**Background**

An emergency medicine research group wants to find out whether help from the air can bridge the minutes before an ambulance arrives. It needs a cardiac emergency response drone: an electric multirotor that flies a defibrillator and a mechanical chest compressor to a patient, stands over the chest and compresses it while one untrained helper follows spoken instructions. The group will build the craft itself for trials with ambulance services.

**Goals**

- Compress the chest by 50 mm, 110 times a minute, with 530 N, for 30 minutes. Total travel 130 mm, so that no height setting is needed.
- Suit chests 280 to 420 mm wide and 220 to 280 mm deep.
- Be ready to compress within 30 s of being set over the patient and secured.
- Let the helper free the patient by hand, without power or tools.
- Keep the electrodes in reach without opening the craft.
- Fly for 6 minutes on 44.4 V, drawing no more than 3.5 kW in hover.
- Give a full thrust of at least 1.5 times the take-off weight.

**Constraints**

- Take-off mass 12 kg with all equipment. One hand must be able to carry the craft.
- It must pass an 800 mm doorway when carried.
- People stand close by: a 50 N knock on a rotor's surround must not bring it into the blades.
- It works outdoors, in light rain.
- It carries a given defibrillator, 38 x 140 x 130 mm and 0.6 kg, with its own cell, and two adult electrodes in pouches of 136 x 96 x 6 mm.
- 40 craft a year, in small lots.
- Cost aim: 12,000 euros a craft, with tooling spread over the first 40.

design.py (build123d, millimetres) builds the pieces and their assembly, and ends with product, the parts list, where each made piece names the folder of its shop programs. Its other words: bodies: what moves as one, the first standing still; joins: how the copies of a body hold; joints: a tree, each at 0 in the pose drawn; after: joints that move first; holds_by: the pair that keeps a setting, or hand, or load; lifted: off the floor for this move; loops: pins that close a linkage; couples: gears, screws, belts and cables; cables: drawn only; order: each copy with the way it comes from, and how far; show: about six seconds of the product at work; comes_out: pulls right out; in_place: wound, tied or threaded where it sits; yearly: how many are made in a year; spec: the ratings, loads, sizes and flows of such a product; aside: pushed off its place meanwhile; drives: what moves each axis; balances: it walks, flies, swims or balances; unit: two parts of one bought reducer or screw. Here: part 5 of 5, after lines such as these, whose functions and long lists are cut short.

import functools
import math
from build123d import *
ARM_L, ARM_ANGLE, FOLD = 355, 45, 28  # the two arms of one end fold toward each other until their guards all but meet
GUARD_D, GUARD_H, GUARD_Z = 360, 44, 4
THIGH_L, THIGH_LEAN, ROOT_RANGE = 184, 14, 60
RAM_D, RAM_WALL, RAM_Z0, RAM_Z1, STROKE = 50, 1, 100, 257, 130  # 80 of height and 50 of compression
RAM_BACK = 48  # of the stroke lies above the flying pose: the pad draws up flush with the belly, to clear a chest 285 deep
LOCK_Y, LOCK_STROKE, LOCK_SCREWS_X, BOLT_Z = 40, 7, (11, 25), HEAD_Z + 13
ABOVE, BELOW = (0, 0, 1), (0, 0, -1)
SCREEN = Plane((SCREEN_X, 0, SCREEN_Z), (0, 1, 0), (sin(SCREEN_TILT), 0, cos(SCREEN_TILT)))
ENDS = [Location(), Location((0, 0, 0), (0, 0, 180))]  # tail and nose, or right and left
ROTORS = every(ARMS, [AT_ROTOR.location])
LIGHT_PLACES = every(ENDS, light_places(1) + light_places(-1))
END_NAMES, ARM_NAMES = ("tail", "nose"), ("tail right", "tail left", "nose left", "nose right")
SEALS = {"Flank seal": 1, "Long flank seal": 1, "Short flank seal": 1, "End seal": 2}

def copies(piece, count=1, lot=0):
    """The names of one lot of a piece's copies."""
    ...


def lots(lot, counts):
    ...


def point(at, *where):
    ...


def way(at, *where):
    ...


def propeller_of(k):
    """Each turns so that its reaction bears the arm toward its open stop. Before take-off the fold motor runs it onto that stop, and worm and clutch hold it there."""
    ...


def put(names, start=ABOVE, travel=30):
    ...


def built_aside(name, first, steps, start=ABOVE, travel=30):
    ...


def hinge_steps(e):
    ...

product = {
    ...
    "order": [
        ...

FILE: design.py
        *built_aside("band", ["Band-1"], [
            *[put(f"End lug-{e + 1}", way(at, 0, -1, 0)) for e, at in enumerate(ENDS)], put("Flank lug-1", (1, 0, 0)), put("Stop lug-1", (-1, 0, 0)),
            *[put(f"{piece}-{n + 1}", way(at, 1, 0, 0), 15) for piece in ("LED tape", "Light diffuser") for n, at in enumerate(LIGHT_PLACES)],
            put(copies("Holster", 2), (1, 0, 0)), put(lots(0, SEALS))], ABOVE, 220),
        put(lots(0, {"End lug screw": 2, "Flank lug screw": 2})), put("Stop button-1", (1, 0, 0), 40), {"put": ["Stop button nut-1"], "path": [[-28, 0, 0], [0, 0, 120]]},
        *hinge_steps(0), *hinge_steps(1), put(copies("Post washer", 8)), put(copies("Upper post screw", 8), ABOVE, 60),
        {"put": copies("Cable tie", 4), "in_place": "tied"}, put([propeller_of(k) for k in range(4)], ABOVE, 50), put(copies("Hub sleeve", 16)), put(copies("Hub screw", 16)),
        put(["Battery-1", "Battery-2", "Defibrillator-1", "Right electrode-1", "Left electrode-1"], ABOVE, 140),
        {"put": ["Battery strap-1", "Battery strap-2", "Defibrillator strap-1"], "in_place": "threaded"},
        {"group": "cover", "steps": [
            {"put": ["Cover-1"]}, *[put(f"{piece}-{e + 1}", way(at, SCREEN.z_dir * i), 20) for piece, i in (("Display frame", -1), ("Display", -1), ("Display window", 1)) for e, at in enumerate(ENDS)],
            *built_aside("handle", ["Handle-1"], [put(copies("Handle insert", 4), BELOW), put("Beacon-1")]),
            *built_aside("spine", ["Cover spine-1"], [put("Cover plug-1", BELOW)], BELOW, 120), put(copies("Handle screw", 4), BELOW)]},
        {**put("@cover", ABOVE, 80), "aside": {name: [LOCK_STROKE, 0, 0] for name in copies("Lock bolt", 2)}}],
    "show": [
        {"light": True, "seconds": 0.2},
        {"move": {name + " rotor": 1440 for name in ARM_NAMES}, "seconds": 1.4, "steady": True},
        {"move": {**{name + " fold": FOLD for name in ARM_NAMES}, **{name + " gear": ROOT_RANGE for name in END_NAMES}, "piston": -RAM_BACK}, "seconds": 1.4},
        {"move": {name + " gear": 26 for name in END_NAMES}, "seconds": 0.7},
        *[{"move": {"piston": depth}, "seconds": 0.28} for depth in (-25, 25, -25, 25, -25, 25, -25, 0)],
        {"move": {**{name + " fold": 0 for name in ARM_NAMES}, **{name + " gear": 0 for name in END_NAMES}}, "seconds": 1}],
    "spec": {"grams": 12000,
             "volts": 44.4, "watts": 3500, "run_hours": 0.1,
             "work": [{"drive": "piston", "by": "motor", "out": "piston", "travel": STROKE, "newtons": 530, "rated": 600}],
             "loads": [*[{"on": name, "newtons": 70, "way": list(ABOVE)} for name in copies("Rotor motor base", 4)],  # full thrust
                       {"joint": "piston", "newtons": 530},  # one compression
                       *[{"on": name, "newtons": 265, "way": list(BELOW)} for name in copies("Cross bar", 2)],  # its reaction, through the back strap
                       *[{"on": name, "newtons": 200, "way": list(BELOW)} for name in copies("Side plate", 2)],  # or through the plates, less the craft's weight, should the strap slacken
                       *[{"joint": name + " gear", "newton_metres": 60} for name in END_NAMES],  # that and the bladders' 128 N, held by the actuators' screws
                       *[{"on": name, "newtons": 50, "way": way(at, -1, 0, 0), "at": point(at, GUARD_D / 2, 0, GUARD_Z + GUARD_H / 2)} for name, at in zip(copies("Guard", 4), ROTORS[:1])],  # a knock
                       {"on": "Handle-1", "newtons": 544, "way": list(ABOVE)}]},  # four times the weight
}
